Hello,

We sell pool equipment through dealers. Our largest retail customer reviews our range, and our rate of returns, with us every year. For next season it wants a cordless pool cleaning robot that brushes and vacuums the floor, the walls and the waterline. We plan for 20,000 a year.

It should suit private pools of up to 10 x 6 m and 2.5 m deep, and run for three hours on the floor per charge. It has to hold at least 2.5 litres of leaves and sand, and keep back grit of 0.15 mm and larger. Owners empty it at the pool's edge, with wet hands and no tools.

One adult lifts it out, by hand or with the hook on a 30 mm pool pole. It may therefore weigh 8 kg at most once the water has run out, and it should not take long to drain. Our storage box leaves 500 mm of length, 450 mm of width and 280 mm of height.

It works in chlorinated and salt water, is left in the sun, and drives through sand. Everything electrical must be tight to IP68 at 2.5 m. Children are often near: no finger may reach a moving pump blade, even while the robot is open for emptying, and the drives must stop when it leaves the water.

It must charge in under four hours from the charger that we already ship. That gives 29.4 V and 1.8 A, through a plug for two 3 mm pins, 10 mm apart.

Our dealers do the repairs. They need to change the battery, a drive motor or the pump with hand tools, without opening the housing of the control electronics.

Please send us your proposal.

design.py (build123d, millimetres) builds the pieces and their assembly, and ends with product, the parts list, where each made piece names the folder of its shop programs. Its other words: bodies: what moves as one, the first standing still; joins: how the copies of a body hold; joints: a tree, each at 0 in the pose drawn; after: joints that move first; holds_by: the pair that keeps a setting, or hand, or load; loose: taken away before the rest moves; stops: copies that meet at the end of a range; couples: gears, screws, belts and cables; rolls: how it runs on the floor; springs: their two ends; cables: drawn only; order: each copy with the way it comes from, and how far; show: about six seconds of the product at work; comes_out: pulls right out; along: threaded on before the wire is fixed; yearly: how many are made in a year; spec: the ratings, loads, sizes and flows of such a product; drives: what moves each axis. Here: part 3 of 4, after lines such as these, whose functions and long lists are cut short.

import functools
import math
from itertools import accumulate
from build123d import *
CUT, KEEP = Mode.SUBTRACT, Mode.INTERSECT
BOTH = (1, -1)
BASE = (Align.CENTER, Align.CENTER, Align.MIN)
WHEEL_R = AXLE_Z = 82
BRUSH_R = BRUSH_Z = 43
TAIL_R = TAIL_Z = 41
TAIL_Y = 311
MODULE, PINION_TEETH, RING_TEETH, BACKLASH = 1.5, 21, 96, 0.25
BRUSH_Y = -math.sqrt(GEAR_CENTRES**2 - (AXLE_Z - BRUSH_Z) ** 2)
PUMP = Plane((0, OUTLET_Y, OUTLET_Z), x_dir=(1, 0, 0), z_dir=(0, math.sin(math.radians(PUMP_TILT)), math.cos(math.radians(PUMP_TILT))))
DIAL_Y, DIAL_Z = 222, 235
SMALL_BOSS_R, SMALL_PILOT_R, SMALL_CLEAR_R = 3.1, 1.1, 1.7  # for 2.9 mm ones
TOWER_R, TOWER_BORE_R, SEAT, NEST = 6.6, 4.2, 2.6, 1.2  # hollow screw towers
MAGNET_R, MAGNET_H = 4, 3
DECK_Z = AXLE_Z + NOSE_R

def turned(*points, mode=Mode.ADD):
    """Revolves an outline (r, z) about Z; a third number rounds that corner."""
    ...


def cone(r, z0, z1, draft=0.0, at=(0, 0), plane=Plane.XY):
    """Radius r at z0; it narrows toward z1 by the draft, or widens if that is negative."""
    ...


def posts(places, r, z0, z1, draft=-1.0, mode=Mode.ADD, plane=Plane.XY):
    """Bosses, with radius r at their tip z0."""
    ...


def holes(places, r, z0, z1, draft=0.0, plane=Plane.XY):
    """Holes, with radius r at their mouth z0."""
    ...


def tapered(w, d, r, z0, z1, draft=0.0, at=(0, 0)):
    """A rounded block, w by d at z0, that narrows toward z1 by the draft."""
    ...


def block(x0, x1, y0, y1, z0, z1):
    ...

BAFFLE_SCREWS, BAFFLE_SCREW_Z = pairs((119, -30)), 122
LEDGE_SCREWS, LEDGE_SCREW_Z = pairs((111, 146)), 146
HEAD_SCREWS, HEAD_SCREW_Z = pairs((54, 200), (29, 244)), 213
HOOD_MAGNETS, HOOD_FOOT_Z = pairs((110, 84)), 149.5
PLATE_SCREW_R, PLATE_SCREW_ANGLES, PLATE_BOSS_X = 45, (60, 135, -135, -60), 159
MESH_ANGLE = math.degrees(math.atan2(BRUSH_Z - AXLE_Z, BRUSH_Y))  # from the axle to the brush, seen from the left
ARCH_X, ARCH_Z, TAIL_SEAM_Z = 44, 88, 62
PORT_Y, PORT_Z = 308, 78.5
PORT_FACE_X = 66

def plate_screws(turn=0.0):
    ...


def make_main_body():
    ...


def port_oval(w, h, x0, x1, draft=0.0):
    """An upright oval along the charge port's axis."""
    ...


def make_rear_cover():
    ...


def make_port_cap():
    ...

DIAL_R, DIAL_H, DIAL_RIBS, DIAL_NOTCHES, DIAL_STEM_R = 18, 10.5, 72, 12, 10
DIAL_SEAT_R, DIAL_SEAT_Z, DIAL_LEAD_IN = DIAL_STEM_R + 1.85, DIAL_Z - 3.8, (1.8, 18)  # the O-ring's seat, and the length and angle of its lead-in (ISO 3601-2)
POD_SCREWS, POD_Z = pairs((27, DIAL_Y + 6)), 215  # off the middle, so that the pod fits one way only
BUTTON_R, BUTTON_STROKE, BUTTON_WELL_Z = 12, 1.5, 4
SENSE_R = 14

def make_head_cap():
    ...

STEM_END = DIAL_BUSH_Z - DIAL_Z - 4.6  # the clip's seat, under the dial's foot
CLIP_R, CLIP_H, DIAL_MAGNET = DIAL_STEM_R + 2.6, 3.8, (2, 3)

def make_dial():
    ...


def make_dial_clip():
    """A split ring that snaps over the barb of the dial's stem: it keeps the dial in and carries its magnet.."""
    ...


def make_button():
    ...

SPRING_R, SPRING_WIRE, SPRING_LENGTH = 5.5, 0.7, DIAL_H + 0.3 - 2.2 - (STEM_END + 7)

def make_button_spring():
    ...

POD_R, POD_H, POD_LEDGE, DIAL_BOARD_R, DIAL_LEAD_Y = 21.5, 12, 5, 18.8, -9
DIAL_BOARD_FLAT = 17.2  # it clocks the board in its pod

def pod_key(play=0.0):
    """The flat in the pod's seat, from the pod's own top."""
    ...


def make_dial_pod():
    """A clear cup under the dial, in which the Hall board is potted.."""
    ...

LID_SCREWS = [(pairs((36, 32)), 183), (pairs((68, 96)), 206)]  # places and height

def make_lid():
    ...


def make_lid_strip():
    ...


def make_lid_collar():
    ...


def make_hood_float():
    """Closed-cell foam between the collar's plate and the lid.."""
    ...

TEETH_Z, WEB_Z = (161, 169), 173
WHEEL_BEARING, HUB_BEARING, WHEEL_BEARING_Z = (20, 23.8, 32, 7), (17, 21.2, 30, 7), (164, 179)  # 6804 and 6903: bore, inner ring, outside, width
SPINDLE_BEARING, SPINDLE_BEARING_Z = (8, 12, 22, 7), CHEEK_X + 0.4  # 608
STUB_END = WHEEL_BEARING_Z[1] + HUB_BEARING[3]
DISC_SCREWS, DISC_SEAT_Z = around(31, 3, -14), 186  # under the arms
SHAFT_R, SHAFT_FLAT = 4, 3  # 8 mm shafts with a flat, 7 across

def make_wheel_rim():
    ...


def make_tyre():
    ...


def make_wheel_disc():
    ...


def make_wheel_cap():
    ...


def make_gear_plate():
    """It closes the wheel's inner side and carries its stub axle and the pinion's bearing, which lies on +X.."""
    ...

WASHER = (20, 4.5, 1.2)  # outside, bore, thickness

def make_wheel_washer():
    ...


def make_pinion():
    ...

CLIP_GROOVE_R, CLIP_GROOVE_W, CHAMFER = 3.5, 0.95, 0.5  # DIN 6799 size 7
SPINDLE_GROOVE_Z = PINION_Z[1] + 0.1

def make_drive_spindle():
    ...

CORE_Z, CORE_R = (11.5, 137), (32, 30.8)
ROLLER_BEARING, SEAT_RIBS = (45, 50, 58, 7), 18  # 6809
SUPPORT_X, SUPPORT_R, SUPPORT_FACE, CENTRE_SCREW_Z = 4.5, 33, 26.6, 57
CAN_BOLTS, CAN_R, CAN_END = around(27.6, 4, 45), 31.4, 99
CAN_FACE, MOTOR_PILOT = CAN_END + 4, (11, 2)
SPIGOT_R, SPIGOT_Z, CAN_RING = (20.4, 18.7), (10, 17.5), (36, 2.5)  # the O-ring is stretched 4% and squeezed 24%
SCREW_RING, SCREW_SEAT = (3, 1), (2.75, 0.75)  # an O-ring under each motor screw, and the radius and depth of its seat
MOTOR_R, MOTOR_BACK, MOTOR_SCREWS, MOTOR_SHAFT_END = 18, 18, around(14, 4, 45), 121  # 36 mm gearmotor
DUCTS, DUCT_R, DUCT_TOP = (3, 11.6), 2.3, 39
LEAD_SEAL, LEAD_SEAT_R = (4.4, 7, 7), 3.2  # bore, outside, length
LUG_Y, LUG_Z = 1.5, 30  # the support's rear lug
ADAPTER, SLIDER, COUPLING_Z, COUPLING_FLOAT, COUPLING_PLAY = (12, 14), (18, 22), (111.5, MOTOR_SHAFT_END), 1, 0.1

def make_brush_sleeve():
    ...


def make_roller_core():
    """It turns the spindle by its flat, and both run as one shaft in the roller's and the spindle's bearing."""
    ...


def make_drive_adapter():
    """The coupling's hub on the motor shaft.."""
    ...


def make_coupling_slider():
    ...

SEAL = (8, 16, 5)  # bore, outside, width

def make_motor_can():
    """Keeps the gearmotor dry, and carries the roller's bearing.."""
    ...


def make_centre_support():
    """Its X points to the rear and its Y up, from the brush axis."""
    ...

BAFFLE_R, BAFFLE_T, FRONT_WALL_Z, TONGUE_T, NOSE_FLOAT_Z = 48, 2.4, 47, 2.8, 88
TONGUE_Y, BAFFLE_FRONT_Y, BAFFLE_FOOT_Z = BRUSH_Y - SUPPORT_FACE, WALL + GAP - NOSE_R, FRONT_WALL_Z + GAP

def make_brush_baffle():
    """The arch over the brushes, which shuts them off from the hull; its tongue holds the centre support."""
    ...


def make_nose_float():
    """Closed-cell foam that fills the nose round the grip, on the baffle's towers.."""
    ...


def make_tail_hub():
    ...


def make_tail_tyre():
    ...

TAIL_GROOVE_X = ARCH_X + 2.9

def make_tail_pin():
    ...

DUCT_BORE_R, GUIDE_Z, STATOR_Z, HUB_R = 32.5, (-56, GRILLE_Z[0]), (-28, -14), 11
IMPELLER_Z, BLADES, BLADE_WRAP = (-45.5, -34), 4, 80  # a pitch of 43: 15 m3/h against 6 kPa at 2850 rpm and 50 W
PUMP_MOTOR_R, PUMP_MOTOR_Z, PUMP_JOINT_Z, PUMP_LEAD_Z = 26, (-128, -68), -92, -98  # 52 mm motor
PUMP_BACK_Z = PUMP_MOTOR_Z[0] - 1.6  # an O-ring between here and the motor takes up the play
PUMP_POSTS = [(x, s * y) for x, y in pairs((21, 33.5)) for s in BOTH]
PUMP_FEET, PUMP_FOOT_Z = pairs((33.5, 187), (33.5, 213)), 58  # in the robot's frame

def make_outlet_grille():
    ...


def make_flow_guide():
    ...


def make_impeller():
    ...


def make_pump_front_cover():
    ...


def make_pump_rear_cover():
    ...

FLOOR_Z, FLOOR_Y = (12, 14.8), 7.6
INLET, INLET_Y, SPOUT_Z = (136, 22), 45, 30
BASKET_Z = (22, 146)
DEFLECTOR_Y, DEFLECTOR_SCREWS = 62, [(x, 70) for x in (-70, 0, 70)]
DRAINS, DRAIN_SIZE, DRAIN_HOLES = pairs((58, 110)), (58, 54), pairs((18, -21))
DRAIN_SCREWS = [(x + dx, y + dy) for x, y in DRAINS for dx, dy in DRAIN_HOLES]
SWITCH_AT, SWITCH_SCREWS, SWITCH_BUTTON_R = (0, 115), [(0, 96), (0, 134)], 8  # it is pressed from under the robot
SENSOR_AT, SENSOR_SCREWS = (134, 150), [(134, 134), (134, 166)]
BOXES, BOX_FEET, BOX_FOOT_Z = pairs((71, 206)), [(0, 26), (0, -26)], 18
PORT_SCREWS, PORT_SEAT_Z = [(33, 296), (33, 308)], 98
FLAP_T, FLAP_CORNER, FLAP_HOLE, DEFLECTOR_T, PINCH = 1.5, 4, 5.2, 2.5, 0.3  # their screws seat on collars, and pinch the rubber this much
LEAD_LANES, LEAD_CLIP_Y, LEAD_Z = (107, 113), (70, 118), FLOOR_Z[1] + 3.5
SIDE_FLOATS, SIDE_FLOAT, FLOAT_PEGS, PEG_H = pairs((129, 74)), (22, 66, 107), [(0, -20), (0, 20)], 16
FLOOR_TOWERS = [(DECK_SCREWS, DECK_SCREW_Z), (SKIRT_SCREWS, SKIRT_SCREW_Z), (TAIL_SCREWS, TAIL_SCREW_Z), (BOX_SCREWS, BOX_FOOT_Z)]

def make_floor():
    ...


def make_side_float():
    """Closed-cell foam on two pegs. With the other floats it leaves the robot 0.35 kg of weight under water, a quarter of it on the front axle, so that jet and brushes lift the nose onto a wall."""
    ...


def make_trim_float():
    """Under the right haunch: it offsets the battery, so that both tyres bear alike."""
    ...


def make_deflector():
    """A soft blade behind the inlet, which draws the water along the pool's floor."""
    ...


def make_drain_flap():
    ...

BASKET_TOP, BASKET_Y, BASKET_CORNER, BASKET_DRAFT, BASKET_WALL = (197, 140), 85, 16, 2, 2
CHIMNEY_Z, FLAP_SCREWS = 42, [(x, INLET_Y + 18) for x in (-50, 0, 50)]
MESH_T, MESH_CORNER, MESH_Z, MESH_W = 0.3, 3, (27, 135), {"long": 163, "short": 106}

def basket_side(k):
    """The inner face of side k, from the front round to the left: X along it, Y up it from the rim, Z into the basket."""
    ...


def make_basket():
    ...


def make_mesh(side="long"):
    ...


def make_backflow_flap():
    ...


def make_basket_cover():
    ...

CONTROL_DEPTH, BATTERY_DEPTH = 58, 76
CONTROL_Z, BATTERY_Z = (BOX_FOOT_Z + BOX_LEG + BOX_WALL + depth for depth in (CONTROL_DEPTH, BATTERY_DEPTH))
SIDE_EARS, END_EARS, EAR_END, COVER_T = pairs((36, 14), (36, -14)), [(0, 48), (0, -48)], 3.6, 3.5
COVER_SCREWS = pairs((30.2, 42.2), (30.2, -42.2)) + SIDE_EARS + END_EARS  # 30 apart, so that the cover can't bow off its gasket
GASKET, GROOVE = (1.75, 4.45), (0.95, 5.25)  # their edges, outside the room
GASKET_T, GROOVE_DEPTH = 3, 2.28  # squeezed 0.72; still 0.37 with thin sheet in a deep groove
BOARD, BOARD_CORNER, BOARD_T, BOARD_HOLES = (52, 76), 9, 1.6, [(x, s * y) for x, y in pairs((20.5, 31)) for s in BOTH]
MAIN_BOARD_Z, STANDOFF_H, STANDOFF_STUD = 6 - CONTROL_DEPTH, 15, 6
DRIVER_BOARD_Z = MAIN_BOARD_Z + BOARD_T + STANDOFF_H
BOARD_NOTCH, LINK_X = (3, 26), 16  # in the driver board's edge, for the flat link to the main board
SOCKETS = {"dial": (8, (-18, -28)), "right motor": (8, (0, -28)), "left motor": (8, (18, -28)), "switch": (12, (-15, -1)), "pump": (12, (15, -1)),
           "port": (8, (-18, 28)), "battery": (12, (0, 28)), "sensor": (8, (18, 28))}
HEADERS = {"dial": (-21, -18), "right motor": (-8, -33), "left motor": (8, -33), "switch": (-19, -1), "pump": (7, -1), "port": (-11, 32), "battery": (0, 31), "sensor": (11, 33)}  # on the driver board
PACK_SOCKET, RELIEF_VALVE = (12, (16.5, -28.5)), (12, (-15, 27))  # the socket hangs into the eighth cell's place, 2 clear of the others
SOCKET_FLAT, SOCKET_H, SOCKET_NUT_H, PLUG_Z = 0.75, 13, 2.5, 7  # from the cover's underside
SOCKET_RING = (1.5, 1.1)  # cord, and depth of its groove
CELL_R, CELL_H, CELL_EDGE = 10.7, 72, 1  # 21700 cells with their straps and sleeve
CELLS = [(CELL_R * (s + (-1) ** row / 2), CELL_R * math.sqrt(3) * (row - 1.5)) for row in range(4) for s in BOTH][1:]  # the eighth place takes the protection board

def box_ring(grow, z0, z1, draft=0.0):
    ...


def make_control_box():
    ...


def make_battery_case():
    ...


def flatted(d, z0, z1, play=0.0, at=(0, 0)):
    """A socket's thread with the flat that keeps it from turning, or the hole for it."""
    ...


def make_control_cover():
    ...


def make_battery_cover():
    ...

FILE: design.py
def make_box_gasket():
    with BuildPart() as gasket:
        add(box_ring(GASKET[1], 0, GASKET_T))
        add(box_ring(GASKET[0], 0, GASKET_T), mode=CUT)
    return gasket.part


PAD, PAD_T = (40, 32, 3), 6


def make_battery_pad():
    with BuildPart() as pad:
        with BuildSketch():
            RectangleRounded(*PAD)
        extrude(amount=PAD_T)
    return pad.part


def bare_board(notch=False):
    with BuildPart() as board:
        with BuildSketch():
            RectangleRounded(*BOARD, BOARD_CORNER)
            with Locations(*BOARD_HOLES):
                Circle(1.6, mode=CUT)
            if notch:
                with Locations((BOARD[0] / 2, 0)):
                    RectangleRounded(2 * BOARD_NOTCH[0], BOARD_NOTCH[1], 1.5, mode=CUT)
        extrude(amount=BOARD_T)
    return board.part


def make_main_board():
    return bare_board()


def make_driver_board():
    return bare_board(notch=True)


def make_dial_board():
    with BuildPart() as board:
        Cylinder(DIAL_BOARD_R, BOARD_T, align=BASE)
        add(block(-10, 10, DIAL_BOARD_FLAT, POD_R, 0, BOARD_T), mode=CUT)
    return board.part


# ---------------------------------------------------------------- bought parts, drawn simply
def ring(bore, outside, width):
    with BuildPart() as part:
        turned((bore / 2, 0), (outside / 2, 0), (outside / 2, width), (bore / 2, width))
    return part.part


def inner_ring(bearing):
    return ring(bearing[0], bearing[1], bearing[3])


def outer_ring(bearing):
    bore, inner, outside, width = bearing
    with BuildPart() as part:
        turned((outside / 2 - 1.5, 0), (outside / 2, 0), (outside / 2, width), (outside / 2 - 1.5, width), (outside / 2 - 1.5, width - 0.3), (inner / 2 + 0.05, width - 0.3),
               (inner / 2 + 0.05, 0.3), (outside / 2 - 1.5, 0.3))
    return part.part


def pan_screw(d, length, head, high, point=True):
    with BuildPart() as screw:
        tip = [(0.1 * d, -length), (d / 2, 0.8 * d - length)] if point else [(d / 2 - 0.35, -length), (d / 2, 0.35 - length)]
        turned((0, -length), *tip, (d / 2, 0), (head / 2, 0), (head / 2, 0.55 * high), (head / 3, high), (0, high))
        with Locations((0, 0, high)):
            Box(0.55 * head, 0.2 * d, high, mode=CUT)
            Box(0.2 * d, 0.55 * head, high, mode=CUT)
    return screw.part


def make_nut():
    with BuildPart() as nut:
        with BuildSketch():
            RegularPolygon(2.75, 6, major_radius=False)
            Circle(1.5, mode=CUT)
        extrude(amount=2.4)
        turned((1.5, 2.4), (2.6, 2.4), (2.2, 4), (1.5, 4))
    return nut.part


def make_shaft_seal():
    """As sold: oversize outside, and with lips that the shaft opens."""
    r, outside, width = SEAL[0] / 2, SEAL[1] / 2 + 0.15, SEAL[2]
    with BuildPart() as seal:
        turned((r + 0.6, 0), (outside, 0), (outside, width), (r + 0.6, width), *((r + dr, z) for dr, z in ((0.6, 4.4), (-0.2, 3.8), (0.6, 3), (0.6, 2), (-0.2, 1.2), (0.6, 0.6))))
    return seal.part


def make_e_clip():
    with BuildPart() as clip:
        with BuildSketch():
            Circle(7)
            Circle(CLIP_GROOVE_R, mode=CUT)
            with Locations((5, 0)):
                Rectangle(10, 6.1, mode=CUT)
        extrude(amount=0.9)
    return clip.part


def o_ring(bore, cord):
    with BuildPart() as part:
        Torus((bore + cord) / 2, cord / 2)
    return part.part


def disc(r, high):
    with BuildPart() as part:
        Cylinder(r, high, align=BASE)
    return part.part

def socket_flange(d):
    """It lies under the cover, and its groove squeezes an O-ring by a quarter."""
    r, depth = d / 2, SOCKET_RING[1]
    turned((0, 0), (r + 0.4, 0), (r + 0.4, -depth), (r + 2.4, -depth), (r + 2.4, 0), (r + 3, 0), (r + 3, -3), (0, -3))


def make_socket(d):
    with BuildPart() as socket:
        socket_flange(d)
        add([flatted(d, 0, SOCKET_H), cone(d / 2 - 1, -3, -9)])
        holes([(0, 0)], d / 2 - 1.5, SOCKET_H, SOCKET_H - 5)
    return socket.part


def make_relief_valve():
    d = RELIEF_VALVE[0]
    with BuildPart() as valve:
        socket_flange(d)
        add(flatted(d, 0, SOCKET_H - 2))
        holes([(0, 0)], d / 2 - 2, SOCKET_H - 2, SOCKET_H - 3)
    return valve.part


def make_socket_nut(d):
    with BuildPart() as nut:
        with BuildSketch():
            RegularPolygon(d / 2 + 1.5, 6, major_radius=False)
            Circle(d / 2, mode=CUT)
        extrude(amount=SOCKET_NUT_H)
    return nut.part


def plug_length(d):
    return 3 * d + 8


def make_plug(d):
    r, end = d / 2, plug_length(d)
    with BuildPart() as plug:
        turned((r, 0), (1.25 * r, 0), (1.25 * r, d), (1.15 * r, d), (1.15 * r, 0.7 * end), (3.3, end), (0, end), (0, SOCKET_H - PLUG_Z), (r, SOCKET_H - PLUG_Z))
    return plug.part


def make_flange_screw():
    with BuildPart() as screw:
        turned((0, -10), (1.15, -10), (1.5, -9.65), (1.5, 0), (3.45, 0), (3.45, 0.7), (2.6, 0.7), (1.5, 1.65), (0, 1.65))
        with BuildSketch(Plane.XY.offset(0.4)):
            RegularPolygon(1, 6, major_radius=False)
        extrude(amount=2, mode=CUT)
    return screw.part


def make_insert():
    with BuildPart() as insert:
        turned((1.5, 0), (2, 0), (2, -4), (1.5, -4))
    return insert.part


def make_standoff():
    with BuildPart() as standoff:
        with BuildSketch():
            RegularPolygon(2.5, 6, major_radius=False)
        extrude(amount=STANDOFF_H)
        posts([(0, 0)], 1.5, 0, -STANDOFF_STUD, 0)
        holes([(0, 0)], 1.5, STANDOFF_H, STANDOFF_H - 7)
    return standoff.part


def make_gearmotor():
    with BuildPart() as motor:
        turned((0, MOTOR_BACK), (MOTOR_R - 1.5, MOTOR_BACK), (MOTOR_R - 1.5, MOTOR_BACK + 6), (MOTOR_R - 0.2, MOTOR_BACK + 6), (MOTOR_R - 0.2, CAN_END - 34), (MOTOR_R, CAN_END - 34),
               (MOTOR_R, CAN_END), (MOTOR_PILOT[0], CAN_END), (MOTOR_PILOT[0], CAN_END + MOTOR_PILOT[1]), (SHAFT_R + 0.05, CAN_END + MOTOR_PILOT[1]), (SHAFT_R + 0.05, CAN_END - 12), (0, CAN_END - 12))
        holes(MOTOR_SCREWS, 1.5, CAN_END, CAN_END - 7)
    return motor.part


def motor_shaft(z0, flat, z1):
    with BuildPart() as shaft:
        turned((0, z0), (SHAFT_R, z0), (SHAFT_R, z1 - CHAMFER), (SHAFT_R - CHAMFER, z1), (0, z1))
        add(block(SHAFT_FLAT, 5, -5, 5, flat, z1), mode=CUT)
    return shaft.part


def make_pump_motor():
    z0, z1 = PUMP_MOTOR_Z
    with BuildPart() as motor:
        turned((0, z0), (PUMP_MOTOR_R, z0), (PUMP_MOTOR_R, z1, 1.5), (8.8, z1), (8.8, z1 + 7), (SHAFT_R + 0.05, z1 + 7), (SHAFT_R + 0.05, z1 - 15), (0, z1 - 15))
        add(cone(5, PUMP_MOTOR_R - 2, PUMP_MOTOR_R + 7, at=(0, PUMP_LEAD_Z), plane=Plane.XZ))
    return motor.part


def make_pump_shaft():
    end = IMPELLER_Z[1] - 2.5
    with BuildPart() as shaft:
        add(motor_shaft(PUMP_MOTOR_Z[1] - 14.9, IMPELLER_Z[0] - 0.5, end))
        holes([(0, 0)], 1.5, end, end - 9)
    return shaft.part


def make_battery():
    with BuildPart() as pack:
        with BuildSketch(Plane.XY.offset(CELL_EDGE)):
            with Locations(*CELLS):
                Circle(CELL_R + 0.05)
            Polygon(*(CELLS[k] for k in (0, 1, 3, 5, 6, 4, 2)), align=None)
        extrude(amount=CELL_H - CELL_EDGE)
        posts(CELLS, CELL_R - CELL_EDGE - 0.1, 0, CELL_EDGE, -45)  # the rolled edges of the cans
        add(block(4, 9, -36, -18, 0, CELL_H - 16))  # its protection board
    return pack.part


def potted_unit(w, d, high):
    """A sealed block that stands on the floor, held by two ears."""
    add(tapered(w, d, 3, FLOOR_Z[1] - BASKET_Z[0], high))
    add(tapered(9, d + 17, 4, 0, 2.5))
    holes([(0, s * (d / 2 + 4)) for s in BOTH], SMALL_CLEAR_R, 0, 3)


def make_main_switch():
    with BuildPart() as switch:
        potted_unit(24, 30, 10)
        posts([(0, 0)], SWITCH_BUTTON_R, FLOOR_Z[1] - BASKET_Z[0], FLOOR_Z[0] + 0.4 - BASKET_Z[0], 15)
    return switch.part


def make_water_sensor():
    with BuildPart() as sensor:
        potted_unit(14, 24, 8)
        posts([(0, -6), (0, 6)], 1.5, 8, 16, 0)
    return sensor.part


def make_charge_port():
    (x, y0), (_, y1) = PORT_SCREWS
    with BuildPart() as port:
        add(port_oval(14, 24, ARCH_X + 5, PORT_FACE_X))
        add(block(x - 4, ARCH_X + 13, y0 - 4, y1 + 4, PORT_SEAT_Z, PORT_SEAT_Z + 2.5))
        add(block(ARCH_X + 5, ARCH_X + 13, y0 - 4, PORT_Y, PORT_Z - 4, PORT_SEAT_Z))
        add(port_oval(10, 20, PORT_FACE_X - 7, PORT_FACE_X), mode=CUT)
        posts([(PORT_Y, PORT_Z + s * 5) for s in BOTH], 1.5, PORT_FACE_X - 1, PORT_FACE_X - 8, 0, plane=Plane.YZ)
        holes(PORT_SCREWS, SMALL_CLEAR_R, PORT_SEAT_Z, PORT_SEAT_Z + 3)
    return port.part


def make_potting():
    with BuildPart() as resin:
        top = POD_H - 0.4 - POD_LEDGE - BOARD_T
        turned((0, 0), (DIAL_BOARD_R + 0.38, 0), (DIAL_BOARD_R + 0.24, top), (0, top))
        holes([(0, DIAL_LEAD_Y)], 2.3, 0, top)
        add(pod_key(0.02).translate((0, 0, POD_H - 0.4)), mode=CUT)
    return resin.part


# ---------------------------------------------------------------- places
UP, DOWN = (0, 0, 1), (0, 0, -1)
FLIP = Rot(180, 0, 0)
CAP_TURN = 6 * 360 / RING_TEETH
DIAL_TURN, DIAL_LIFT = 45, 0.6


def on_axis(s, y, z, turn=0.0):
    """For pieces whose Z runs outward on side s."""
    return Plane((0, y, z), x_dir=(0, s, 0), z_dir=(s, 0, 0)).location * Rot(0, 0, turn)


def mesh_turn(s):
    return MESH_ANGLE if s > 0 else 180 - MESH_ANGLE


def at(places, z, frames=(Location(),), turn=Location()):
    return [frame * Pos(x, y, z) * turn for frame in frames for x, y in places]


def along(frames, z):
    return [frame * Pos(0, 0, z) for frame in frames]


if __name__ == "__main__":
    plates = [on_axis(s, 0, AXLE_Z, mesh_turn(s)) for s in BOTH]
    wheels = [on_axis(s, 0, AXLE_Z, mesh_turn(s) + CAP_TURN) for s in BOTH]
    cans = [on_axis(s, BRUSH_Y, BRUSH_Z) for s in BOTH]
    brushes = [on_axis(s, BRUSH_Y, BRUSH_Z, mesh_turn(s)) for s in BOTH]
    tail, pump = on_axis(1, TAIL_Y, TAIL_Z), PUMP.location
    dial, pod = Pos(0, DIAL_Y, DIAL_Z + DIAL_LIFT) * Rot(0, 0, DIAL_TURN), Pos(0, DIAL_Y, POD_Z)
    control, battery = boxes = [Pos(x, y, z) for (x, y), z in zip(BOXES, (CONTROL_Z, BATTERY_Z))]
    signals, powers = ([control * Pos(*place) for d, place in SOCKETS.values() if d == size] for size in (8, 12))
    powers.append(battery * Pos(*PACK_SOCKET[1]))
    valve = battery * Pos(*RELIEF_VALVE[1])
    mesh_at = lambda k: basket_side(k) * Pos(0, sum(MESH_Z) / 2 - BASKET_Z[1], 0)

    rim, tyre, wheel_disc, wheel_cap, gear_plate, washer = make_wheel_rim(), make_tyre(), make_wheel_disc(), make_wheel_cap(), make_gear_plate(), make_wheel_washer()
    pinion, spindle, sleeve, core, can = make_pinion(), make_drive_spindle(), make_brush_sleeve(), make_roller_core(), make_motor_can()
    adapter, slider = make_drive_adapter(), make_coupling_slider()
    side_float, drain_flap, gasket, long_mesh, short_mesh = make_side_float(), make_drain_flap(), make_box_gasket(), make_mesh("long"), make_mesh("short")
    gearmotor, gearmotor_shaft = make_gearmotor(), motor_shaft(CAN_END - 11.9, COUPLING_Z[0] - 2.1, MOTOR_SHAFT_END)
    wheel_in, wheel_out, hub_in, hub_out = (f(b) for b in (WHEEL_BEARING, HUB_BEARING) for f in (inner_ring, outer_ring))
    spindle_in, spindle_out, roller_in, roller_out = (f(b) for b in (SPINDLE_BEARING, ROLLER_BEARING) for f in (inner_ring, outer_ring))
    screw, small_screw, axle_screw = pan_screw(3.5, 13, 6.6, 2.9), pan_screw(2.9, 9.5, 5.5, 2.4), pan_screw(4.2, 16, 8, 3.5)
    box_screw, flap_screw = pan_screw(2.9, 13, 5.5, 2.4), pan_screw(2.9, 9.5, 8, 2.4)
    m3, can_bolt, motor_screw = pan_screw(3, 8, 5.6, 2.4, False), pan_screw(3, 18, 5.6, 2.4, False), make_flange_screw()
    nut, e_clip, standoff, insert, magnet = make_nut(), make_e_clip(), make_standoff(), make_insert(), disc(MAGNET_R, MAGNET_H)
    seal, lead_seal, can_ring, screw_ring = make_shaft_seal(), ring(*LEAD_SEAL), o_ring(*CAN_RING), o_ring(*SCREW_RING)
    signal_socket, signal_ring, signal_nut, signal_plug = make_socket(8), o_ring(9, SOCKET_RING[0]), make_socket_nut(8), make_plug(8)
    power_socket, power_ring, power_nut, power_plug = make_socket(12), o_ring(13, SOCKET_RING[0]), make_socket_nut(12), make_plug(12)

    assembly = Compound(children=[
        Location() * make_floor(),  # Floor-1
        Location() * make_main_body(),  # Main body-1
        Location() * make_rear_cover(),  # Rear cover-1
        Location() * make_head_cap(),  # Head cap-1
        Location() * make_brush_baffle(),  # Brush baffle-1
        Location() * make_port_cap(),  # Port cap-1
        Location() * make_nose_float(),  # Nose float-1
        *[p * side_float for p in at(SIDE_FLOATS, FLOOR_Z[1])],  # Side float
        Location() * make_trim_float(),  # Trim float-1
        *[p * screw for p in at(BAFFLE_SCREWS, BAFFLE_SCREW_Z - SEAT, turn=FLIP)],  # Baffle screw
        *[p * screw for p in at(LEDGE_SCREWS, LEDGE_SCREW_Z - SEAT, turn=FLIP) + at(HEAD_SCREWS, HEAD_SCREW_Z - SEAT, turn=FLIP)],  # Cover screw
        *[p * screw for places, z in FLOOR_TOWERS for p in at(places, z - SEAT, turn=FLIP)],  # Floor screw
        *[p * magnet for p in at(HOOD_MAGNETS, HOOD_FOOT_Z - MAGNET_H) + at(HOOD_MAGNETS, HOOD_FOOT_Z)],  # Hood magnet
        Location() * make_lid(),  # Lid-1
        Location() * make_lid_strip(),  # Lid strip-1
        Location() * make_lid_collar(),  # Lid collar-1
        Location() * make_hood_float(),  # Hood float-1
        *[p * screw for places, z in LID_SCREWS for p in at(places, z - SEAT, turn=FLIP)],  # Lid screw
        Location() * make_basket(),  # Basket-1
        Location() * make_basket_cover(),  # Basket cover-1
        *[p * long_mesh for p in (mesh_at(0), mesh_at(2), Pos(0, BASKET_Y, BASKET_Z[1] - MESH_T))],  # Long mesh
        *[mesh_at(k) * short_mesh for k in (1, 3)],  # Short mesh
        Pos(0, INLET_Y, CHIMNEY_Z) * make_backflow_flap(),  # Backflow flap-1
        *[p * flap_screw for p in at(FLAP_SCREWS, CHIMNEY_Z + FLAP_T - PINCH)],  # Basket screw
        Location() * make_deflector(),  # Deflector-1
        *[p * drain_flap for p in at(DRAINS, FLOOR_Z[0] - FLAP_T)],  # Drain flap
        *[p * flap_screw for p in at(DEFLECTOR_SCREWS, FLOOR_Z[0] - DEFLECTOR_T + PINCH, turn=FLIP) + at(DRAIN_SCREWS, FLOOR_Z[0] - FLAP_T + PINCH, turn=FLIP)],  # Flap screw
        *[p * rim for p in wheels],  # Wheel rim
        *[p * tyre for p in wheels],  # Tyre
        *[p * wheel_disc for p in wheels],  # Wheel disc
        *[p * wheel_cap for p in wheels],  # Wheel cap
        *[p * small_screw for p in at(DISC_SCREWS, DISC_SEAT_Z + 2, wheels)],  # Disc screw
        *[p * wheel_in for p in along(plates, WHEEL_BEARING_Z[0])],  # Wheel bearing inner ring
        *[p * wheel_out for p in along(wheels, WHEEL_BEARING_Z[0])],  # Wheel bearing outer ring
        *[p * hub_in for p in along(plates, WHEEL_BEARING_Z[1])],  # Hub bearing inner ring
        *[p * hub_out for p in along(wheels, WHEEL_BEARING_Z[1])],  # Hub bearing outer ring
        *[p * washer for p in along(plates, STUB_END)],  # Wheel washer
        *[p * axle_screw for p in along(plates, STUB_END + WASHER[2])],  # Axle screw
        *[p * gear_plate for p in plates],  # Gear plate
        *[p * screw for p in at(plate_screws(), PLATE_BOSS_X + 3, plates)],  # Plate screw
        *[p * pinion for p in brushes],  # Pinion
        *[p * spindle for p in brushes],  # Drive spindle
        *[p * spindle_in for p in along(brushes, SPINDLE_BEARING_Z)],  # Spindle bearing inner ring
        *[p * spindle_out for p in along(cans, SPINDLE_BEARING_Z)],  # Spindle bearing outer ring
        *[p * Rot(0, 0, 90) * e_clip for p in along(brushes, SPINDLE_GROOVE_Z + 0.02) + along([tail], TAIL_GROOVE_X + 0.02)],  # E-clip
        *[p * sleeve for p in brushes],  # Brush sleeve
        *[p * core for p in brushes],  # Roller core
        *[p * adapter for p in brushes],  # Drive adapter
        *[p * slider for p in brushes],  # Coupling slider
        *[p * roller_in for p in along(cans, CORE_Z[0])],  # Roller bearing inner ring
        *[p * roller_out for p in along(brushes, CORE_Z[0])],  # Roller bearing outer ring
        cans[0] * make_centre_support(),  # Centre support-1
        Pos(0, TONGUE_Y - TONGUE_T - 0.15, CENTRE_SCREW_Z) * Rot(90, 0, 0) * screw,  # Support screw-1
        Pos(0, LUG_Y, LUG_Z - 3) * FLIP * screw,  # Support screw-2
        *[Pos(0, BRUSH_Y + y, BRUSH_Z + DUCT_TOP - LEAD_SEAL[2]) * lead_seal for y in DUCTS],  # Lead seal
        *[p * can for p in cans],  # Motor can
        *[p * can_ring for p in along(cans, SPIGOT_Z[0] + 1.7)],  # Can O-ring
        *[p * can_bolt for p in at(CAN_BOLTS, SUPPORT_X + 2.5, cans[:1])],  # Can bolt
        *[p * nut for p in at(CAN_BOLTS, SUPPORT_X + 2.5, cans[1:])],  # Can nut
        *[p * gearmotor for p in cans],  # Gearmotor
        *[p * gearmotor_shaft for p in brushes],  # Gearmotor shaft
        *[p * seal for p in along(cans, CAN_FACE)],  # Shaft seal
        *[p * screw_ring for p in at(MOTOR_SCREWS, CAN_FACE - SCREW_SEAT[1] / 2, cans)],  # Screw O-ring
        *[p * motor_screw for p in at(MOTOR_SCREWS, CAN_FACE, cans)],  # Motor screw
        tail * make_tail_hub(),  # Tail hub-1
        tail * make_tail_tyre(),  # Tail tyre-1
        tail * make_tail_pin(),  # Tail pin-1
        pump * make_pump_rear_cover(),  # Pump rear cover-1
        pump * make_pump_front_cover(),  # Pump front cover-1
        pump * Pos(0, 0, (PUMP_BACK_Z + PUMP_MOTOR_Z[0]) / 2) * o_ring(48, 2),  # Pump O-ring-1
        pump * make_pump_motor(),  # Pump motor-1
        pump * make_pump_shaft(),  # Pump shaft-1
        pump * make_impeller(),  # Impeller-1
        pump * Pos(0, 0, IMPELLER_Z[1]) * m3,  # Impeller screw-1
        pump * make_flow_guide(),  # Flow guide-1
        pump * make_outlet_grille(),  # Outlet grille-1
        pump * Pos(0, 0, STATOR_Z[1] + 2.4) * small_screw,  # Grille screw-1
        *[p * screw for p in at(PUMP_POSTS, PUMP_JOINT_Z - 3, [pump], FLIP) + at(PUMP_POSTS, GUIDE_Z[0] + 3, [pump]) + at(PUMP_FEET, PUMP_FOOT_Z + 3)],  # Pump screw
        control * make_control_box(),  # Control box-1
        control * make_control_cover(),  # Control cover-1
        battery * make_battery_case(),  # Battery case-1
        battery * make_battery_cover(),  # Battery cover-1
        *[p * gasket for p in along(boxes, -GROOVE_DEPTH)],  # Box gasket
        *[p * box_screw for p in at(COVER_SCREWS, COVER_T, boxes)],  # Box screw
        *[p * signal_socket for p in signals],  # Signal socket
        *[p * signal_ring for p in along(signals, -SOCKET_RING[1] / 2)],  # Signal O-ring
        *[p * signal_nut for p in along(signals, COVER_T)],  # Signal nut
        *[p * signal_plug for p in along(signals, PLUG_Z)],  # Signal plug
        *[p * power_socket for p in powers],  # Power socket
        *[p * power_ring for p in along([*powers, valve], -SOCKET_RING[1] / 2)],  # Power O-ring
        *[p * power_nut for p in along([*powers, valve], COVER_T)],  # Power nut
        *[p * power_plug for p in along(powers, PLUG_Z)],  # Power plug
        valve * make_relief_valve(),  # Relief valve-1
        battery * Pos(0, 0, -BATTERY_DEPTH) * make_battery(),  # Battery-1
        battery * Pos(0, 0, CELL_H - BATTERY_DEPTH) * make_battery_pad(),  # Battery pad-1
        *[p * insert for p in at(BOARD_HOLES, MAIN_BOARD_Z, [control])],  # Insert
        control * Pos(0, 0, MAIN_BOARD_Z) * make_main_board(),  # Main board-1
        *[p * standoff for p in at(BOARD_HOLES, MAIN_BOARD_Z + BOARD_T, [control])],  # Standoff
        control * Pos(0, 0, DRIVER_BOARD_Z) * make_driver_board(),  # Driver board-1
        *[p * m3 for p in at(BOARD_HOLES, DRIVER_BOARD_Z + BOARD_T, [control])],  # Board screw
        Pos(*SWITCH_AT, BASKET_Z[0]) * make_main_switch(),  # Main switch-1
        Pos(*SENSOR_AT, BASKET_Z[0]) * make_water_sensor(),  # Water sensor-1
        Location() * make_charge_port(),  # Charge port-1
        *[p * small_screw for p in at(SWITCH_SCREWS + SENSOR_SCREWS, BASKET_Z[0] + 2.5) + at(PORT_SCREWS, PORT_SEAT_Z + 2.5)],  # Unit screw
        dial * make_dial(),  # Dial-1
        dial * Pos(0, 0, STEM_END) * make_dial_clip(),  # Dial clip-1
        dial * Pos(0, -SENSE_R, STEM_END + CLIP_H - DIAL_MAGNET[1]) * disc(*DIAL_MAGNET),  # Dial magnet-1
        Pos(0, DIAL_Y, DIAL_SEAT_Z + 1.1) * o_ring(2 * DIAL_STEM_R, 2),  # Dial O-ring-1
        dial * make_button(),  # Button-1
        dial * Pos(0, 0, STEM_END + 7) * make_button_spring(),  # Button spring-1
        dial * Pos(0, 0, STEM_END + 1) * ring(3.2, 10, 3),  # Button magnet-1
        dial * Pos(0, 0, STEM_END + 1) * FLIP * small_screw,  # Button screw-1
        pod * make_dial_pod(),  # Dial pod-1
        pod * Pos(0, 0, -POD_LEDGE - BOARD_T) * make_dial_board(),  # Dial board-1
        pod * Pos(0, 0, 0.4 - POD_H) * make_potting(),  # Potting-1
        *[p * small_screw for p in at(POD_SCREWS, POD_Z - 2.5, turn=FLIP)],  # Pod screw
    ])


# ---------------------------------------------------------------- the product
GLOSS, MATT, BLUE = "#0d0d0f plastic", "#1b1b1d plastic", "#129fe6 plastic"
TREAD = "black rubber"


def made(name, material, finish, **more):
    return {name: {"folder": name.lower().replace(" ", "_"), "material": material, "finish": finish, **more}}


def bought(what, *names, **more):
    return {name: {"bought": what, **more} for name in names}


def copies(name, *numbers):
    return [f"{name}-{n}" for n in numbers]


def of_side(k, name, count=1):
    """The copies of a piece on the left (0) or right (1)."""
    return copies(name, *range(k * count + 1, k * count + count + 1))


def put(what, way=None, travel=30, **more):
    return {"put": [what] if isinstance(what, str) else what, **({"from": list(way), "travel": travel} if way else {}), **more}


def group(name, *steps):
    return {"group": name, "steps": list(steps)}


def tapped(places, d, pitch, z0, z1):
    return [{"male": False, "d": d, "pitch": pitch, "from": [x, y, z0], "to": [x, y, z1]} for x, y in places]


def polymer_bearing(name, number, sizes, grams):
    """Pool water doesn't rust it, it needs no grease, and it grows and swells with its plastic seat."""
    return bought(f"shielded polymer ball bearing {number}, {sizes[0]} x {sizes[2]} x {sizes[3]}, acetal rings and glass balls", f"{name} bearing inner ring", f"{name} bearing outer ring",
                  finish="white plastic", material="acetal (POM)", grams=grams / 2)


def panel_thread(d, length):
    return [{"male": True, "d": d, "pitch": 1, "from": [0, 0, 0], "to": [0, 0, length]}]


def connector(kind, d, rating, grams):
    """Each socket has a coding of its own, so that only its own plug fits."""
    return {**bought(f"coded panel socket M{d} IP68, {rating}, with 100 mm pigtail and keyed board plug", f"{kind} socket", **NYLON, grams=grams, threads=panel_thread(d, SOCKET_H)),
            **bought(f"coded plug M{d} IP68, {rating}, moulded onto its lead", f"{kind} plug", **NYLON, grams=grams, threads=tapped([(0, 0)], d, 1, 0, SOCKET_H - PLUG_Z)),
            **bought(f"panel nut M{d} x 1, {d + 3} across flats", f"{kind} nut", **NYLON, grams=0.3, threads=tapped([(0, 0)], d, 1, 0, SOCKET_NUT_H)),
            **bought(f"ORING {d + 1}x{SOCKET_RING[0]}", f"{kind} O-ring", material="rubber EPDM")}


SIDES = [(0, "left", 1), (1, "right", -1)]
JET, INTAKE = tuple(PUMP.z_dir), tuple(-PUMP.z_dir)


def drive_steps(k, side, s):
    one, out, inward = (lambda name: f"{name}-{k + 1}"), (s, 0, 0), (-s, 0, 0)
    return [
        group(f"{side} drive", put(one("Motor can")), put([one("Gearmotor"), one("Gearmotor shaft")], inward, 125), put(of_side(k, "Screw O-ring", 4), out),
              put(of_side(k, "Motor screw", 4), out), put(one("Shaft seal"), out)),
        group(f"{side} roller", put(one("Roller core")), put([one("Roller bearing inner ring"), one("Roller bearing outer ring")], inward), put(one("Brush sleeve"), out, 140)),
        group(f"{side} gear", put(one("Gear plate")), put([one("Spindle bearing inner ring"), one("Spindle bearing outer ring")], inward), put(one("Drive spindle"), inward, 40),
              put(one("Pinion"), out), put(one("E-clip"), tuple((on_axis(s, 0, 0, mesh_turn(s)) * Pos(0, -1, 0)).position), 11)),
        group(f"{side} wheel", put(one("Wheel rim")), put(one("Tyre"), out, 45),
              *(put([one(f"{bearing} bearing inner ring"), one(f"{bearing} bearing outer ring")], way) for bearing, way in (("Wheel", inward), ("Hub", out)))),
    ]


def roller_steps(k, side, s):
    one, out = (lambda name: f"{name}-{k + 1}"), (s, 0, 0)
    return [put(one("Drive adapter"), out), put(one("Coupling slider"), out), put(f"@{side} roller", out, 130)]


def wheel_steps(k, side, s):
    one, out = (lambda name: f"{name}-{k + 1}"), (s, 0, 0)
    return [put(f"@{side} gear", out, 65), put(of_side(k, "Plate screw", 4), out, 45), put(f"@{side} wheel", out, 45), put(one("Wheel washer"), out), put(one("Axle screw"), out),
            put(one("Wheel disc"), out), put(of_side(k, "Disc screw", 3), out), put(one("Wheel cap"), out)]


def lead(d, *points):
    return {"d": d, "finish": "black rubber", "through": [["frame", list(p), list(way)] for p, way in points]}


def plug_end(name):
    """The end of a lead, in the plug on the control box's socket of that name."""
    d, (x, y) = SOCKETS[name]
    return (BOXES[0][0] + x, BOXES[0][1] + y, CONTROL_Z + PLUG_Z + plug_length(d)), DOWN


def pigtail(name):
    """From a socket to its keyed plug on the driver board."""
    (x, y, _), _ = plug_end(name)
    header = (BOXES[0][0] + HEADERS[name][0], BOXES[0][1] + HEADERS[name][1], CONTROL_Z + DRIVER_BOARD_Z + BOARD_T + 1)
    return lead(3, ((x, y, CONTROL_Z - 9), DOWN), (header, DOWN))


def socket_steps(kind, *numbers):
    return [put(copies(f"{kind} O-ring", *numbers), DOWN), put(copies(f"{kind} socket", *numbers), DOWN), put(copies(f"{kind} nut", *numbers), UP)]


def motor_lead(s, lane, *over_baffle):
    """From a gearmotor up through its seal, over the baffle, and back along the floor beside the basket."""
    y, up, x = BRUSH_Y + DUCTS[1 - lane], 6 * lane, LEAD_LANES[lane]
    return [((s * MOTOR_BACK, y, BRUSH_Z - 6), (-s, 0, 0)), ((0, y, BRUSH_Z + 9), UP), ((0, y, 87.5), UP), *over_baffle,
            ((45, 8, 71 + up), (1, 0.1, -0.3)), ((x - 15, 13, 54 + up), (1, 0.2, -0.6)), ((x, 34, 27), (0, 1, -0.7)), ((x, LEAD_CLIP_Y[0] - 8, LEAD_Z), (0, 1, 0)),
            ((x, LEAD_CLIP_Y[1] + 8, LEAD_Z), (0, 1, 0)), ((x + 2, 152, 48), (0, 0.25, 1))]


PACK_X, PACK_Y = (BOXES[1][k] + PACK_SOCKET[1][k] for k in (0, 1))
LINK_WAY = [(LINK_X, DRIVER_BOARD_Z + 1, UP), (LINK_X, DRIVER_BOARD_Z + 10, UP), (LINK_X + 9, DRIVER_BOARD_Z + 10, DOWN), (LINK_X + 9, DRIVER_BOARD_Z - 2, DOWN),
            (LINK_X + 4, MAIN_BOARD_Z + 9.5, (-1, 0, 0)), (LINK_X, MAIN_BOARD_Z + 5, DOWN), (LINK_X, MAIN_BOARD_Z + 1, DOWN)]
WHEEL_NM, WHEEL_PEAK, WHEEL_SPEED = 2.1, 4.2, 131  # 0.5 N m at 100 rpm, and 1 N m at the current limit, through 96:21, less losses
WET_STEEL = {"finish": "stainless steel", "material": "stainless steel 316"}
NYLON = {"finish": "black plastic", "material": "PA6-GF30"}

product = {
    "name": "Cordless pool cleaning robot",
    "yearly": 20000,
    "pieces": {
        **made("Main body", "ASA", GLOSS), **made("Rear cover", "ASA", GLOSS), **made("Head cap", "ASA", GLOSS),
        **made("Lid", "ASA", GLOSS), **made("Lid collar", "ASA", GLOSS), **made("Lid strip", "ASA", BLUE),
        **made("Floor", "ABS", MATT), **made("Brush baffle", "ABS", MATT), **made("Port cap", "silicone", TREAD),
        **made("Nose float", "foam", "white plastic"), **made("Hood float", "foam", "white plastic"), **made("Side float", "foam", "white plastic"), **made("Trim float", "foam", "white plastic"),
        **made("Wheel rim", "acetal (POM)", MATT), **made("Tyre", "TPE", TREAD), **made("Wheel disc", "ASA", GLOSS), **made("Wheel cap", "ASA", BLUE),
        **made("Gear plate", "PP-GF30", MATT), **made("Pinion", "acetal (POM)", "white plastic"),  # water oils the teeth, and would swell a nylon pinion tight
        **made("Wheel washer", "stainless steel 316", "stainless steel"), **made("Drive spindle", "stainless steel 316", "stainless steel"),
        **made("Brush sleeve", "TPE", TREAD),
        **made("Roller core", "ABS", MATT), **made("Drive adapter", "acetal (POM)", "white plastic"), **made("Coupling slider", "PP", "white plastic"),
        **made("Motor can", "PP-GF30", MATT), **made("Centre support", "PP-GF30", MATT),
        **made("Tail hub", "PP", MATT), **made("Tail tyre", "TPE", TREAD), **made("Tail pin", "stainless steel 316", "stainless steel"),
        **made("Pump front cover", "PP-GF30", MATT), **made("Pump rear cover", "PP-GF30", MATT), **made("Impeller", "PP-GF30", MATT),
        **made("Flow guide", "ABS", MATT), **made("Outlet grille", "ASA", MATT),
        **made("Basket", "PP", "grey plastic"), **made("Basket cover", "PP", "grey plastic"),
        **made("Long mesh", "PP", "white plastic", flexible=True), **made("Short mesh", "PP", "white plastic", flexible=True),  # woven, 120 micron; drawn as plain sheet

        **made("Backflow flap", "silicone", "light blue rubber"), **made("Drain flap", "silicone", TREAD), **made("Deflector", "TPE", TREAD),
        **made("Control box", "PC-ABS V0", "dark grey plastic"), **made("Control cover", "PC-ABS V0", "dark grey plastic"),
        **made("Battery case", "PC-ABS V0", "dark grey plastic"), **made("Battery cover", "PC-ABS V0", "dark grey plastic"),
        **made("Box gasket", "silicone", "red rubber"), **made("Battery pad", "foam", TREAD),
        **made("Main board", "FR4", "green plastic"), **made("Driver board", "FR4", "green plastic"), **made("Dial board", "FR4", "green plastic"),
        **made("Dial", "ASA", MATT), **made("Dial clip", "acetal (POM)", "white plastic"), **made("Button", "PC", "#2a2d31 plastic"),  # the button is smoked, and lets the lamps through
        **made("Dial pod", "PC", "clear"), **made("Button spring", "stainless steel 304", "stainless steel"),
        **bought("geared DC motor 36 mm 24 V 0.6 A, 27:1, 100 rpm, 0.5 N m, with Hall encoder", "Gearmotor", finish="steel", material="steel", grams=400, threads=tapped(MOTOR_SCREWS, 3, 0.5, CAN_END, CAN_END - 7)),
        **bought("geared DC motor 36 mm 24 V 0.6 A, 27:1, 100 rpm, 0.5 N m, with Hall encoder", "Gearmotor shaft", **WET_STEEL, grams=12),
        **bought("sealed brushless pump motor 52 mm 24 V 50 W, 2850 rpm, with driver and twin-lip seal", "Pump motor", **WET_STEEL, grams=540),
        **bought("sealed brushless pump motor 52 mm 24 V 50 W, 2850 rpm, with driver and twin-lip seal", "Pump shaft", **WET_STEEL, grams=18,
                 threads=tapped([(0, 0)], 3, 0.5, IMPELLER_Z[1] - 2.5, IMPELLER_Z[1] - 11.5)),
        **bought("Li-ion battery pack 7S1P 21700, 25.2 V 5 Ah, with protection board and thermistor", "Battery", finish="blue plastic", grams=520),
        **bought("sealed latching push-button main switch IP68 30 V 10 A, with lead", "Main switch", finish="black plastic", grams=22),
        **bought("potted two-pin water sensor 3.3 V, with lead", "Water sensor", finish="black plastic", grams=12),
        **bought("sealed two-pin charge socket IP68 30 V 3 A, with lead", "Charge port", finish="black plastic", grams=16),
        **polymer_bearing("Wheel", 6804, WHEEL_BEARING, 4.5), **polymer_bearing("Hub", 6903, HUB_BEARING, 4.5),
        **polymer_bearing("Spindle", 608, SPINDLE_BEARING, 3), **polymer_bearing("Roller", 6809, ROLLER_BEARING, 10),
        **connector("Signal", 8, "3 to 8 poles, 30 V 2 A", 5), **connector("Power", 12, "4 poles, 60 V 12 A", 12),
        **bought("pressure relief valve M12 IP68, opens outward at 0.3 bar", "Relief valve", **NYLON, grams=3, threads=panel_thread(12, SOCKET_H - 2)),
        **bought("twin-lip shaft seal 8 x 16 x 5", "Shaft seal", finish=TREAD, material="rubber FKM", grams=2),
        **bought("ORING 36x2.5", "Can O-ring", material="rubber EPDM"), **bought("ORING 3x1", "Screw O-ring", material="rubber EPDM"),
        **bought("ORING 20x2", "Dial O-ring", material="rubber EPDM"), **bought("ORING 48x2", "Pump O-ring", material="rubber EPDM"),
        **bought("cable seal 4.4 x 7 x 7, for a 6.4 bore", "Lead seal", finish="red rubber", material="silicone", grams=0.2),
        **bought("TAPPING 3.5x13", "Baffle screw", "Cover screw", "Floor screw", "Lid screw", "Plate screw", "Pump screw", **WET_STEEL),
        **bought("TAPPING 3.5x13", "Support screw", finish="blackened steel", material="stainless steel 316"),
        **bought("TAPPING 2.9x13", "Box screw", **WET_STEEL),
        **bought("washer-head thread-forming screw 2.9 x 9.5, head 8", "Basket screw", "Flap screw", grams=1, **WET_STEEL,
                 threads=[{"male": True, "d": 2.9, "pitch": -1.3, "from": [0, 0, 0], "to": [0, 0, -9.5]}]),
        **bought("TAPPING 2.9x9.5", "Disc screw", "Grille screw", "Unit screw", "Button screw", "Pod screw", **WET_STEEL),
        **bought("TAPPING 4.2x16", "Axle screw", **WET_STEEL),
        **bought("ISO7045 M3x8", "Impeller screw", "Board screw", **WET_STEEL),  # these and the motor screws have a patch of thread lock
        **bought("flanged button head screw ISO 7380-2 M3 x 10", "Motor screw", **WET_STEEL, grams=0.8, threads=[{"male": True, "d": 3, "pitch": 0.5, "from": [0, 0, 0], "to": [0, 0, -10]}]),
        **bought("ISO7045 M3x18", "Can bolt", **WET_STEEL),
        **bought("ISO10511 M3", "Can nut", **WET_STEEL),
        **bought("DIN6799 7", "E-clip", **WET_STEEL),
        **bought("INSERT M3x4", "Insert"),
        **bought("MAGNET 8x3", "Hood magnet"), **bought("MAGNET 4x3", "Dial magnet"),  # epoxy-coated against the pool's water
        **bought("epoxy-coated ring magnet 10 x 3.2 x 3", "Button magnet", finish="black plastic", grams=2),
        **bought("hexagon standoff M3 x 15, male and female", "Standoff", finish="brass", material="brass C360", grams=2.5,
                 threads=[{"male": True, "d": 3, "pitch": 0.5, "from": [0, 0, 0], "to": [0, 0, -STANDOFF_STUD]}, *tapped([(0, 0)], 3, 0.5, STANDOFF_H, STANDOFF_H - 7)]),
        **bought("epoxy potting resin", "Potting", finish="black plastic", material="resin", grams=7),
    },
    "bodies": {
        "frame": ["Floor-1"],
        **{f"{side} wheel": [*(c for name in ("Wheel rim", "Tyre", "Wheel disc", "Wheel cap", "Wheel bearing outer ring", "Hub bearing outer ring") for c in of_side(k, name)), *of_side(k, "Disc screw", 3)]
           for k, side, _ in SIDES},
        **{f"{side} brush": [c for name in ("Brush sleeve", "Roller core", "Drive adapter", "Coupling slider", "Gearmotor shaft", "Drive spindle", "Pinion", "E-clip",
                                            "Spindle bearing inner ring", "Roller bearing outer ring") for c in of_side(k, name)] for k, side, _ in SIDES},
        "tail roller": ["Tail hub-1", "Tail tyre-1"],
        "impeller": ["Impeller-1", "Pump shaft-1", "Impeller screw-1"],
        "dial": ["Dial-1", "Dial clip-1", "Dial magnet-1", "Button spring-1"],
        "button": ["Button-1", "Button magnet-1", "Button screw-1"],
        "hood": ["Lid-1", "Lid strip-1", "Lid collar-1", "Hood float-1", *copies("Lid screw", 1, 2, 3, 4), *copies("Hood magnet", 3, 4)],
        "basket": ["Basket-1", "Basket cover-1", "Backflow flap-1", *copies("Long mesh", 1, 2, 3), *copies("Short mesh", 1, 2), *copies("Basket screw", 1, 2, 3)],
    },
    "joins": [
        *([f"{a}-{n}", f"{b}-{n}", "press"] for n in (1, 2) for a, b in (
            ("Tyre", "Wheel rim"), ("Brush sleeve", "Roller core"), ("Shaft seal", "Motor can"),
            ("Roller bearing outer ring", "Roller core"), ("Spindle bearing outer ring", "Gear plate"), ("Wheel bearing outer ring", "Wheel rim"), ("Hub bearing outer ring", "Wheel rim"))),
        *([f"Hood magnet-{n}", "Main body-1" if n < 3 else "Lid collar-1", "glue"] for n in (1, 2, 3, 4)),
        *(join for n in (1, 2) for join in ([f"Wheel cap-{n}", f"Wheel disc-{n}", "snap"], [f"Lead seal-{n}", "Centre support-1", "press"], [f"Side float-{n}", "Floor-1", "press"])),
        *([f"Insert-{n}", "Control box-1", "press"] for n in (1, 2, 3, 4)),  # knurled, and melted in
        *([mesh, "Basket-1", "weld"] for mesh in copies("Long mesh", 1, 2) + copies("Short mesh", 1, 2)), ["Long mesh-3", "Basket cover-1", "weld"],
        ["Trim float-1", "Floor-1", "press"], ["Tail tyre-1", "Tail hub-1", "press"], ["Battery pad-1", "Battery-1", "glue"], ["Lid strip-1", "Lid-1", "glue"], ["Basket cover-1", "Basket-1", "snap"], ["Port cap-1", "Charge port-1", "press"],
        ["Dial clip-1", "Dial-1", "snap"], ["Potting-1", "Dial pod-1", "glue"], ["Potting-1", "Dial board-1", "glue"],
    ],
    "joints": [
        *({"name": f"{side} wheel", "type": "hinge", "on": "frame", "moves": f"{side} wheel", "at": [s * WEB_Z, 0, AXLE_Z], "axis": [1, 0, 0]} for _, side, s in SIDES),
        *({"name": f"{side} brush", "type": "hinge", "on": "frame", "moves": f"{side} brush", "at": [s * CAN_END, BRUSH_Y, BRUSH_Z], "axis": [1, 0, 0]} for _, side, s in SIDES),
        {"name": "tail roller", "type": "hinge", "on": "frame", "moves": "tail roller", "at": [0, TAIL_Y, TAIL_Z], "axis": [1, 0, 0]},
        {"name": "impeller", "type": "hinge", "on": "frame", "moves": "impeller", "at": list(PUMP.from_local_coords((0, 0, PUMP_MOTOR_Z[1]))), "axis": list(JET)},
        {"name": "dial", "type": "hinge", "on": "frame", "moves": "dial", "at": [0, DIAL_Y, DIAL_Z - 5], "axis": UP, "holds_by": ["Dial O-ring-1", "Dial-1"]},  # a setting at each quarter turn
        {"name": "button", "type": "slide", "on": "dial", "moves": "button", "at": [0, DIAL_Y, DIAL_Z], "axis": DOWN, "range": [0, BUTTON_STROKE]},
        {"name": "hood", "type": "slide", "on": "frame", "moves": "hood", "at": [0, BASKET_Y, DECK_Z], "axis": UP, "range": [0, 200], "loose": True},  # two pairs of magnets hold it with about 24 N
        {"name": "basket", "type": "slide", "on": "frame", "moves": "basket", "at": [0, BASKET_Y, BASKET_Z[0]], "axis": UP, "range": [0, 160], "comes_out": True, "after": {"hood": 200}, "holds_by": "hand"},
    ],
    "stops": [
        {"joint": "button", "at": 0, "between": ["Button magnet-1", "Dial-1"]},
        {"joint": "button", "at": BUTTON_STROKE, "between": ["Button-1", "Dial-1"]},
        {"joint": "basket", "at": 0, "between": ["Basket-1", "Floor-1"]},
    ],
    "couples": [{"follows": f"{side} brush", "drive": f"{side} wheel", "ratio": RING_TEETH / PINION_TEETH, "between": [f"Pinion-{k + 1}", f"Wheel rim-{k + 1}"]} for k, side, _ in SIDES],
    "springs": [{"copy": "Button spring-1", "from": ["dial", [0, DIAL_Y, DIAL_Z + DIAL_LIFT + STEM_END + 7]], "to": ["button", [0, DIAL_Y, DIAL_Z + DIAL_LIFT + STEM_END + 7 + SPRING_LENGTH]]}],
    "rolls": {"along": [0, -1, 0], "wheels": [["left wheel", "Tyre-1"], ["right wheel", "Tyre-2"], ["tail roller", "Tail tyre-1"]]},
    "drives": [
        *({"joint": f"{side} wheel", "by": [f"Gearmotor-{k + 1}", f"Gearmotor shaft-{k + 1}"], "rated": WHEEL_NM, "peak": WHEEL_PEAK, "speed": WHEEL_SPEED, "brake": False} for k, side, _ in SIDES),
        {"joint": "impeller", "by": ["Pump motor-1", "Pump shaft-1"], "rated": 0.17, "peak": 0.34, "speed": 17100, "brake": False},
    ],
    # Rails: the battery gives 25.2 V (29.4 V charged) through a 10 A fuse on the driver board and the main switch under the floor, which cuts everything.
    # It gives 4.5 A at full power, and 1.5 A on a floor (pump 1 A at 10 m3/h, each gearmotor 0.25 A): 90% of its 5 Ah last three hours.
    # A converter on the driver board makes 3.3 V, 0.3 A, for the main board (by a flat link with all signals), inertial sensor, encoders, water sensor and dial.
    # The drive rail, 6.3 A at most, runs through one transistor, which the main board turns on and a plugged-in charger holds off.
    # Left and right gearmotor: one DRV8871 bridge each, limited to 1.5 A; their Hall encoders share the six-core leads.
    # Pump: its own driver, 3.3 A; speed command and pulse in the four-core lead. Dial, button and water sensor: inputs of the main board.
    # Charge port: 1.8 A to 29.4 V (3.5 hours) straight to the battery, also with the main switch off, through a 3 A fuse and a diode that keeps its pins dead.
    "cables": [
        lead(4.4, *motor_lead(1, 0, ((7, -17.5, 101), (0.5, 0.85, 0)), ((17, -3, 87), (0.35, 0.35, -0.87))),
             ((113, 165, 100), (0, 0.1, 1)), ((114, 166, 128), UP), ((101.5, 172, 142), (-1, 0.5, 0)), plug_end("left motor")),
        lead(4.4, *motor_lead(-1, 1, ((-7, -26, 101), (-0.5, 0.85, 0)), ((-8, -4, 98), (0.5, 0.85, -0.3)), ((14, 7, 88), (1, 0.1, -0.4))),
             ((117, 170, 90), (0, 0.3, 1)), ((116, 176, 130), (-0.1, 0, 1)), ((93, 178, 152), (-1, 0, 0)), plug_end("right motor")),
        lead(5, ((12, SWITCH_AT[1], 18.4), (1, 0, 0)), ((30, 135, 18.4), (0, 1, 0)), ((30, 148, 18.4), (0, 1, 0)), ((28, 166, 38), UP), ((28, 178, 130), (0, 0.2, 1)), ((42, 194, 160), (1, 0.8, 0)), plug_end("switch")),
        lead(5, (tuple(PUMP.from_local_coords((0, -PUMP_MOTOR_R - 7, PUMP_LEAD_Z))), tuple(-PUMP.y_dir)), ((4, 186, 130), (0.2, 0.4, 1)), ((36, 212, 167), (1, 0.1, 0.1)), ((66, 210, 166), (1, -0.2, -0.2)), plug_end("pump")),
        lead(5, ((PACK_X, PACK_Y, BATTERY_Z + PLUG_Z + plug_length(12)), UP), ((-38, 188, 178), (1, 0.6, 0)), ((44, 226, 168), (1, 0.3, -0.2)), plug_end("battery")),
        lead(4.4, ((ARCH_X + 9, PORT_SCREWS[0][1] - 4, 90), (0, -1, 0)), ((53, 272, 108), (0, -0.5, 1)), ((53, 266, 130), (0, -0.1, 1)), ((53, 250, 147), (0, -1, 0)), plug_end("port")),
        lead(4.4, ((0, DIAL_Y + DIAL_LEAD_Y, POD_Z - POD_LEDGE - BOARD_T), DOWN), ((0, DIAL_Y + DIAL_LEAD_Y, 199), DOWN), ((0, 198, 184), (0, -1, 0)), ((22, 174, 178), (1, 0, -0.3)), plug_end("dial")),
        lead(3, ((SENSOR_AT[0] - 7, SENSOR_AT[1] + 8, 24), (-1, 0, 0)), ((115, 172, 30), (-0.1, 1, 0.6)), ((113, 203, 72), (0, 0.1, 1)), ((110, 207, 122), (-0.1, 0.1, 1)), ((98, 222, 141), (-0.6, 0.8, 0)), plug_end("sensor")),
        *(pigtail(name) for name in SOCKETS),
        lead(3, ((PACK_X, PACK_Y, BATTERY_Z - 9), DOWN), ((PACK_X, PACK_Y, BATTERY_Z - 20), DOWN), ((BOXES[1][0] + 9, PACK_Y, BATTERY_Z - 40), (-1, 0, -1))),
        lead(1, *(((BOXES[0][0] + x, BOXES[0][1], CONTROL_Z + z + BOARD_T), way) for x, z, way in LINK_WAY)),
    ],
    "order": [
        *(step for side in SIDES for step in drive_steps(*side)),
        group("brushes", put("Centre support-1"), put("Can O-ring-1", (1, 0, 0)), put("Can O-ring-2", (-1, 0, 0)), put("@left drive", (1, 0, 0)), put("@right drive", (-1, 0, 0)),
              put(copies("Can bolt", 1, 2, 3, 4), (1, 0, 0), 140), put(copies("Can nut", 1, 2, 3, 4), (-1, 0, 0), 120), put(copies("Lead seal", 1, 2), UP),
              *(step for side in SIDES for step in roller_steps(*side))),
        group("knob", put("Dial-1"), put("Button spring-1", UP), put("Button-1", UP), put("Button magnet-1", DOWN), put("Button screw-1", DOWN)),
        group("clip", put("Dial clip-1"), put("Dial magnet-1", UP)),
        group("pod", put("Dial pod-1"), put("Dial board-1", DOWN), put("Potting-1", in_place="poured")),
        group("head", put("Head cap-1"), put("Dial O-ring-1", UP), put("@knob", UP), put("@clip", DOWN), put("@pod", DOWN), put(copies("Pod screw", 1, 2), DOWN)),
        group("rear", put("Rear cover-1"), put("@head", UP, 40), put(copies("Cover screw", 3, 4, 5, 6), DOWN, 220)),
        group("baffle", put("Brush baffle-1"), put("Nose float-1", UP, 45)),
        group("shell", put("Main body-1"), put(copies("Hood magnet", 1, 2), UP, 40), put("@rear", UP, 170), put(copies("Cover screw", 1, 2), DOWN, 150), put("@baffle", DOWN, 140),
              put(copies("Baffle screw", 1, 2), DOWN, 130)),
        group("control cover", put("Control cover-1"), *socket_steps("Signal", 1, 2, 3, 4, 5), *socket_steps("Power", 1, 2, 3)),
        group("control", put("Control box-1"), put(copies("Insert", 1, 2, 3, 4), UP, 65), put("Main board-1", UP, 65), put(copies("Standoff", 1, 2, 3, 4), UP, 65), put("Driver board-1", UP, 45),
              put(copies("Board screw", 1, 2, 3, 4), UP, 50), put("Box gasket-1", UP), put("@control cover", UP), put(of_side(0, "Box screw", len(COVER_SCREWS)), UP)),
        group("battery cover", put("Battery cover-1"), *socket_steps("Power", 4), put("Power O-ring-5", DOWN), put("Relief valve-1", DOWN), put("Power nut-5", UP)),
        group("battery", put("Battery case-1"), put("Battery-1", UP, 80), put("Battery pad-1", UP), put("Box gasket-2", UP), put("@battery cover", UP), put(of_side(1, "Box screw", len(COVER_SCREWS)), UP)),
        group("pump", put("Pump rear cover-1"), put("Pump O-ring-1", JET, 45), put(["Pump motor-1", "Pump shaft-1"], JET, 45), put("Pump front cover-1", JET, 60), put(copies("Pump screw", 1, 2, 3, 4), INTAKE, 50),
              put("Impeller-1", JET), put("Impeller screw-1", JET), put("Flow guide-1", JET), put(copies("Pump screw", 5, 6, 7, 8), JET, 60)),
        group("tail", put("Tail hub-1"), put("Tail tyre-1", (1, 0, 0), 85)),
        group("filter cover", put("Basket cover-1"), put("Long mesh-3", DOWN)),
        group("filter", put("Basket-1"), *(put(mesh, path=[[x, y, 0], [0, 0, 150]]) for mesh, x, y in (("Long mesh-1", 0, 2), ("Long mesh-2", 0, -2), ("Short mesh-1", -2, 0), ("Short mesh-2", 2, 0))),
              put("Backflow flap-1", UP, 110), put(copies("Basket screw", 1, 2, 3), UP, 120), put("@filter cover", UP)),
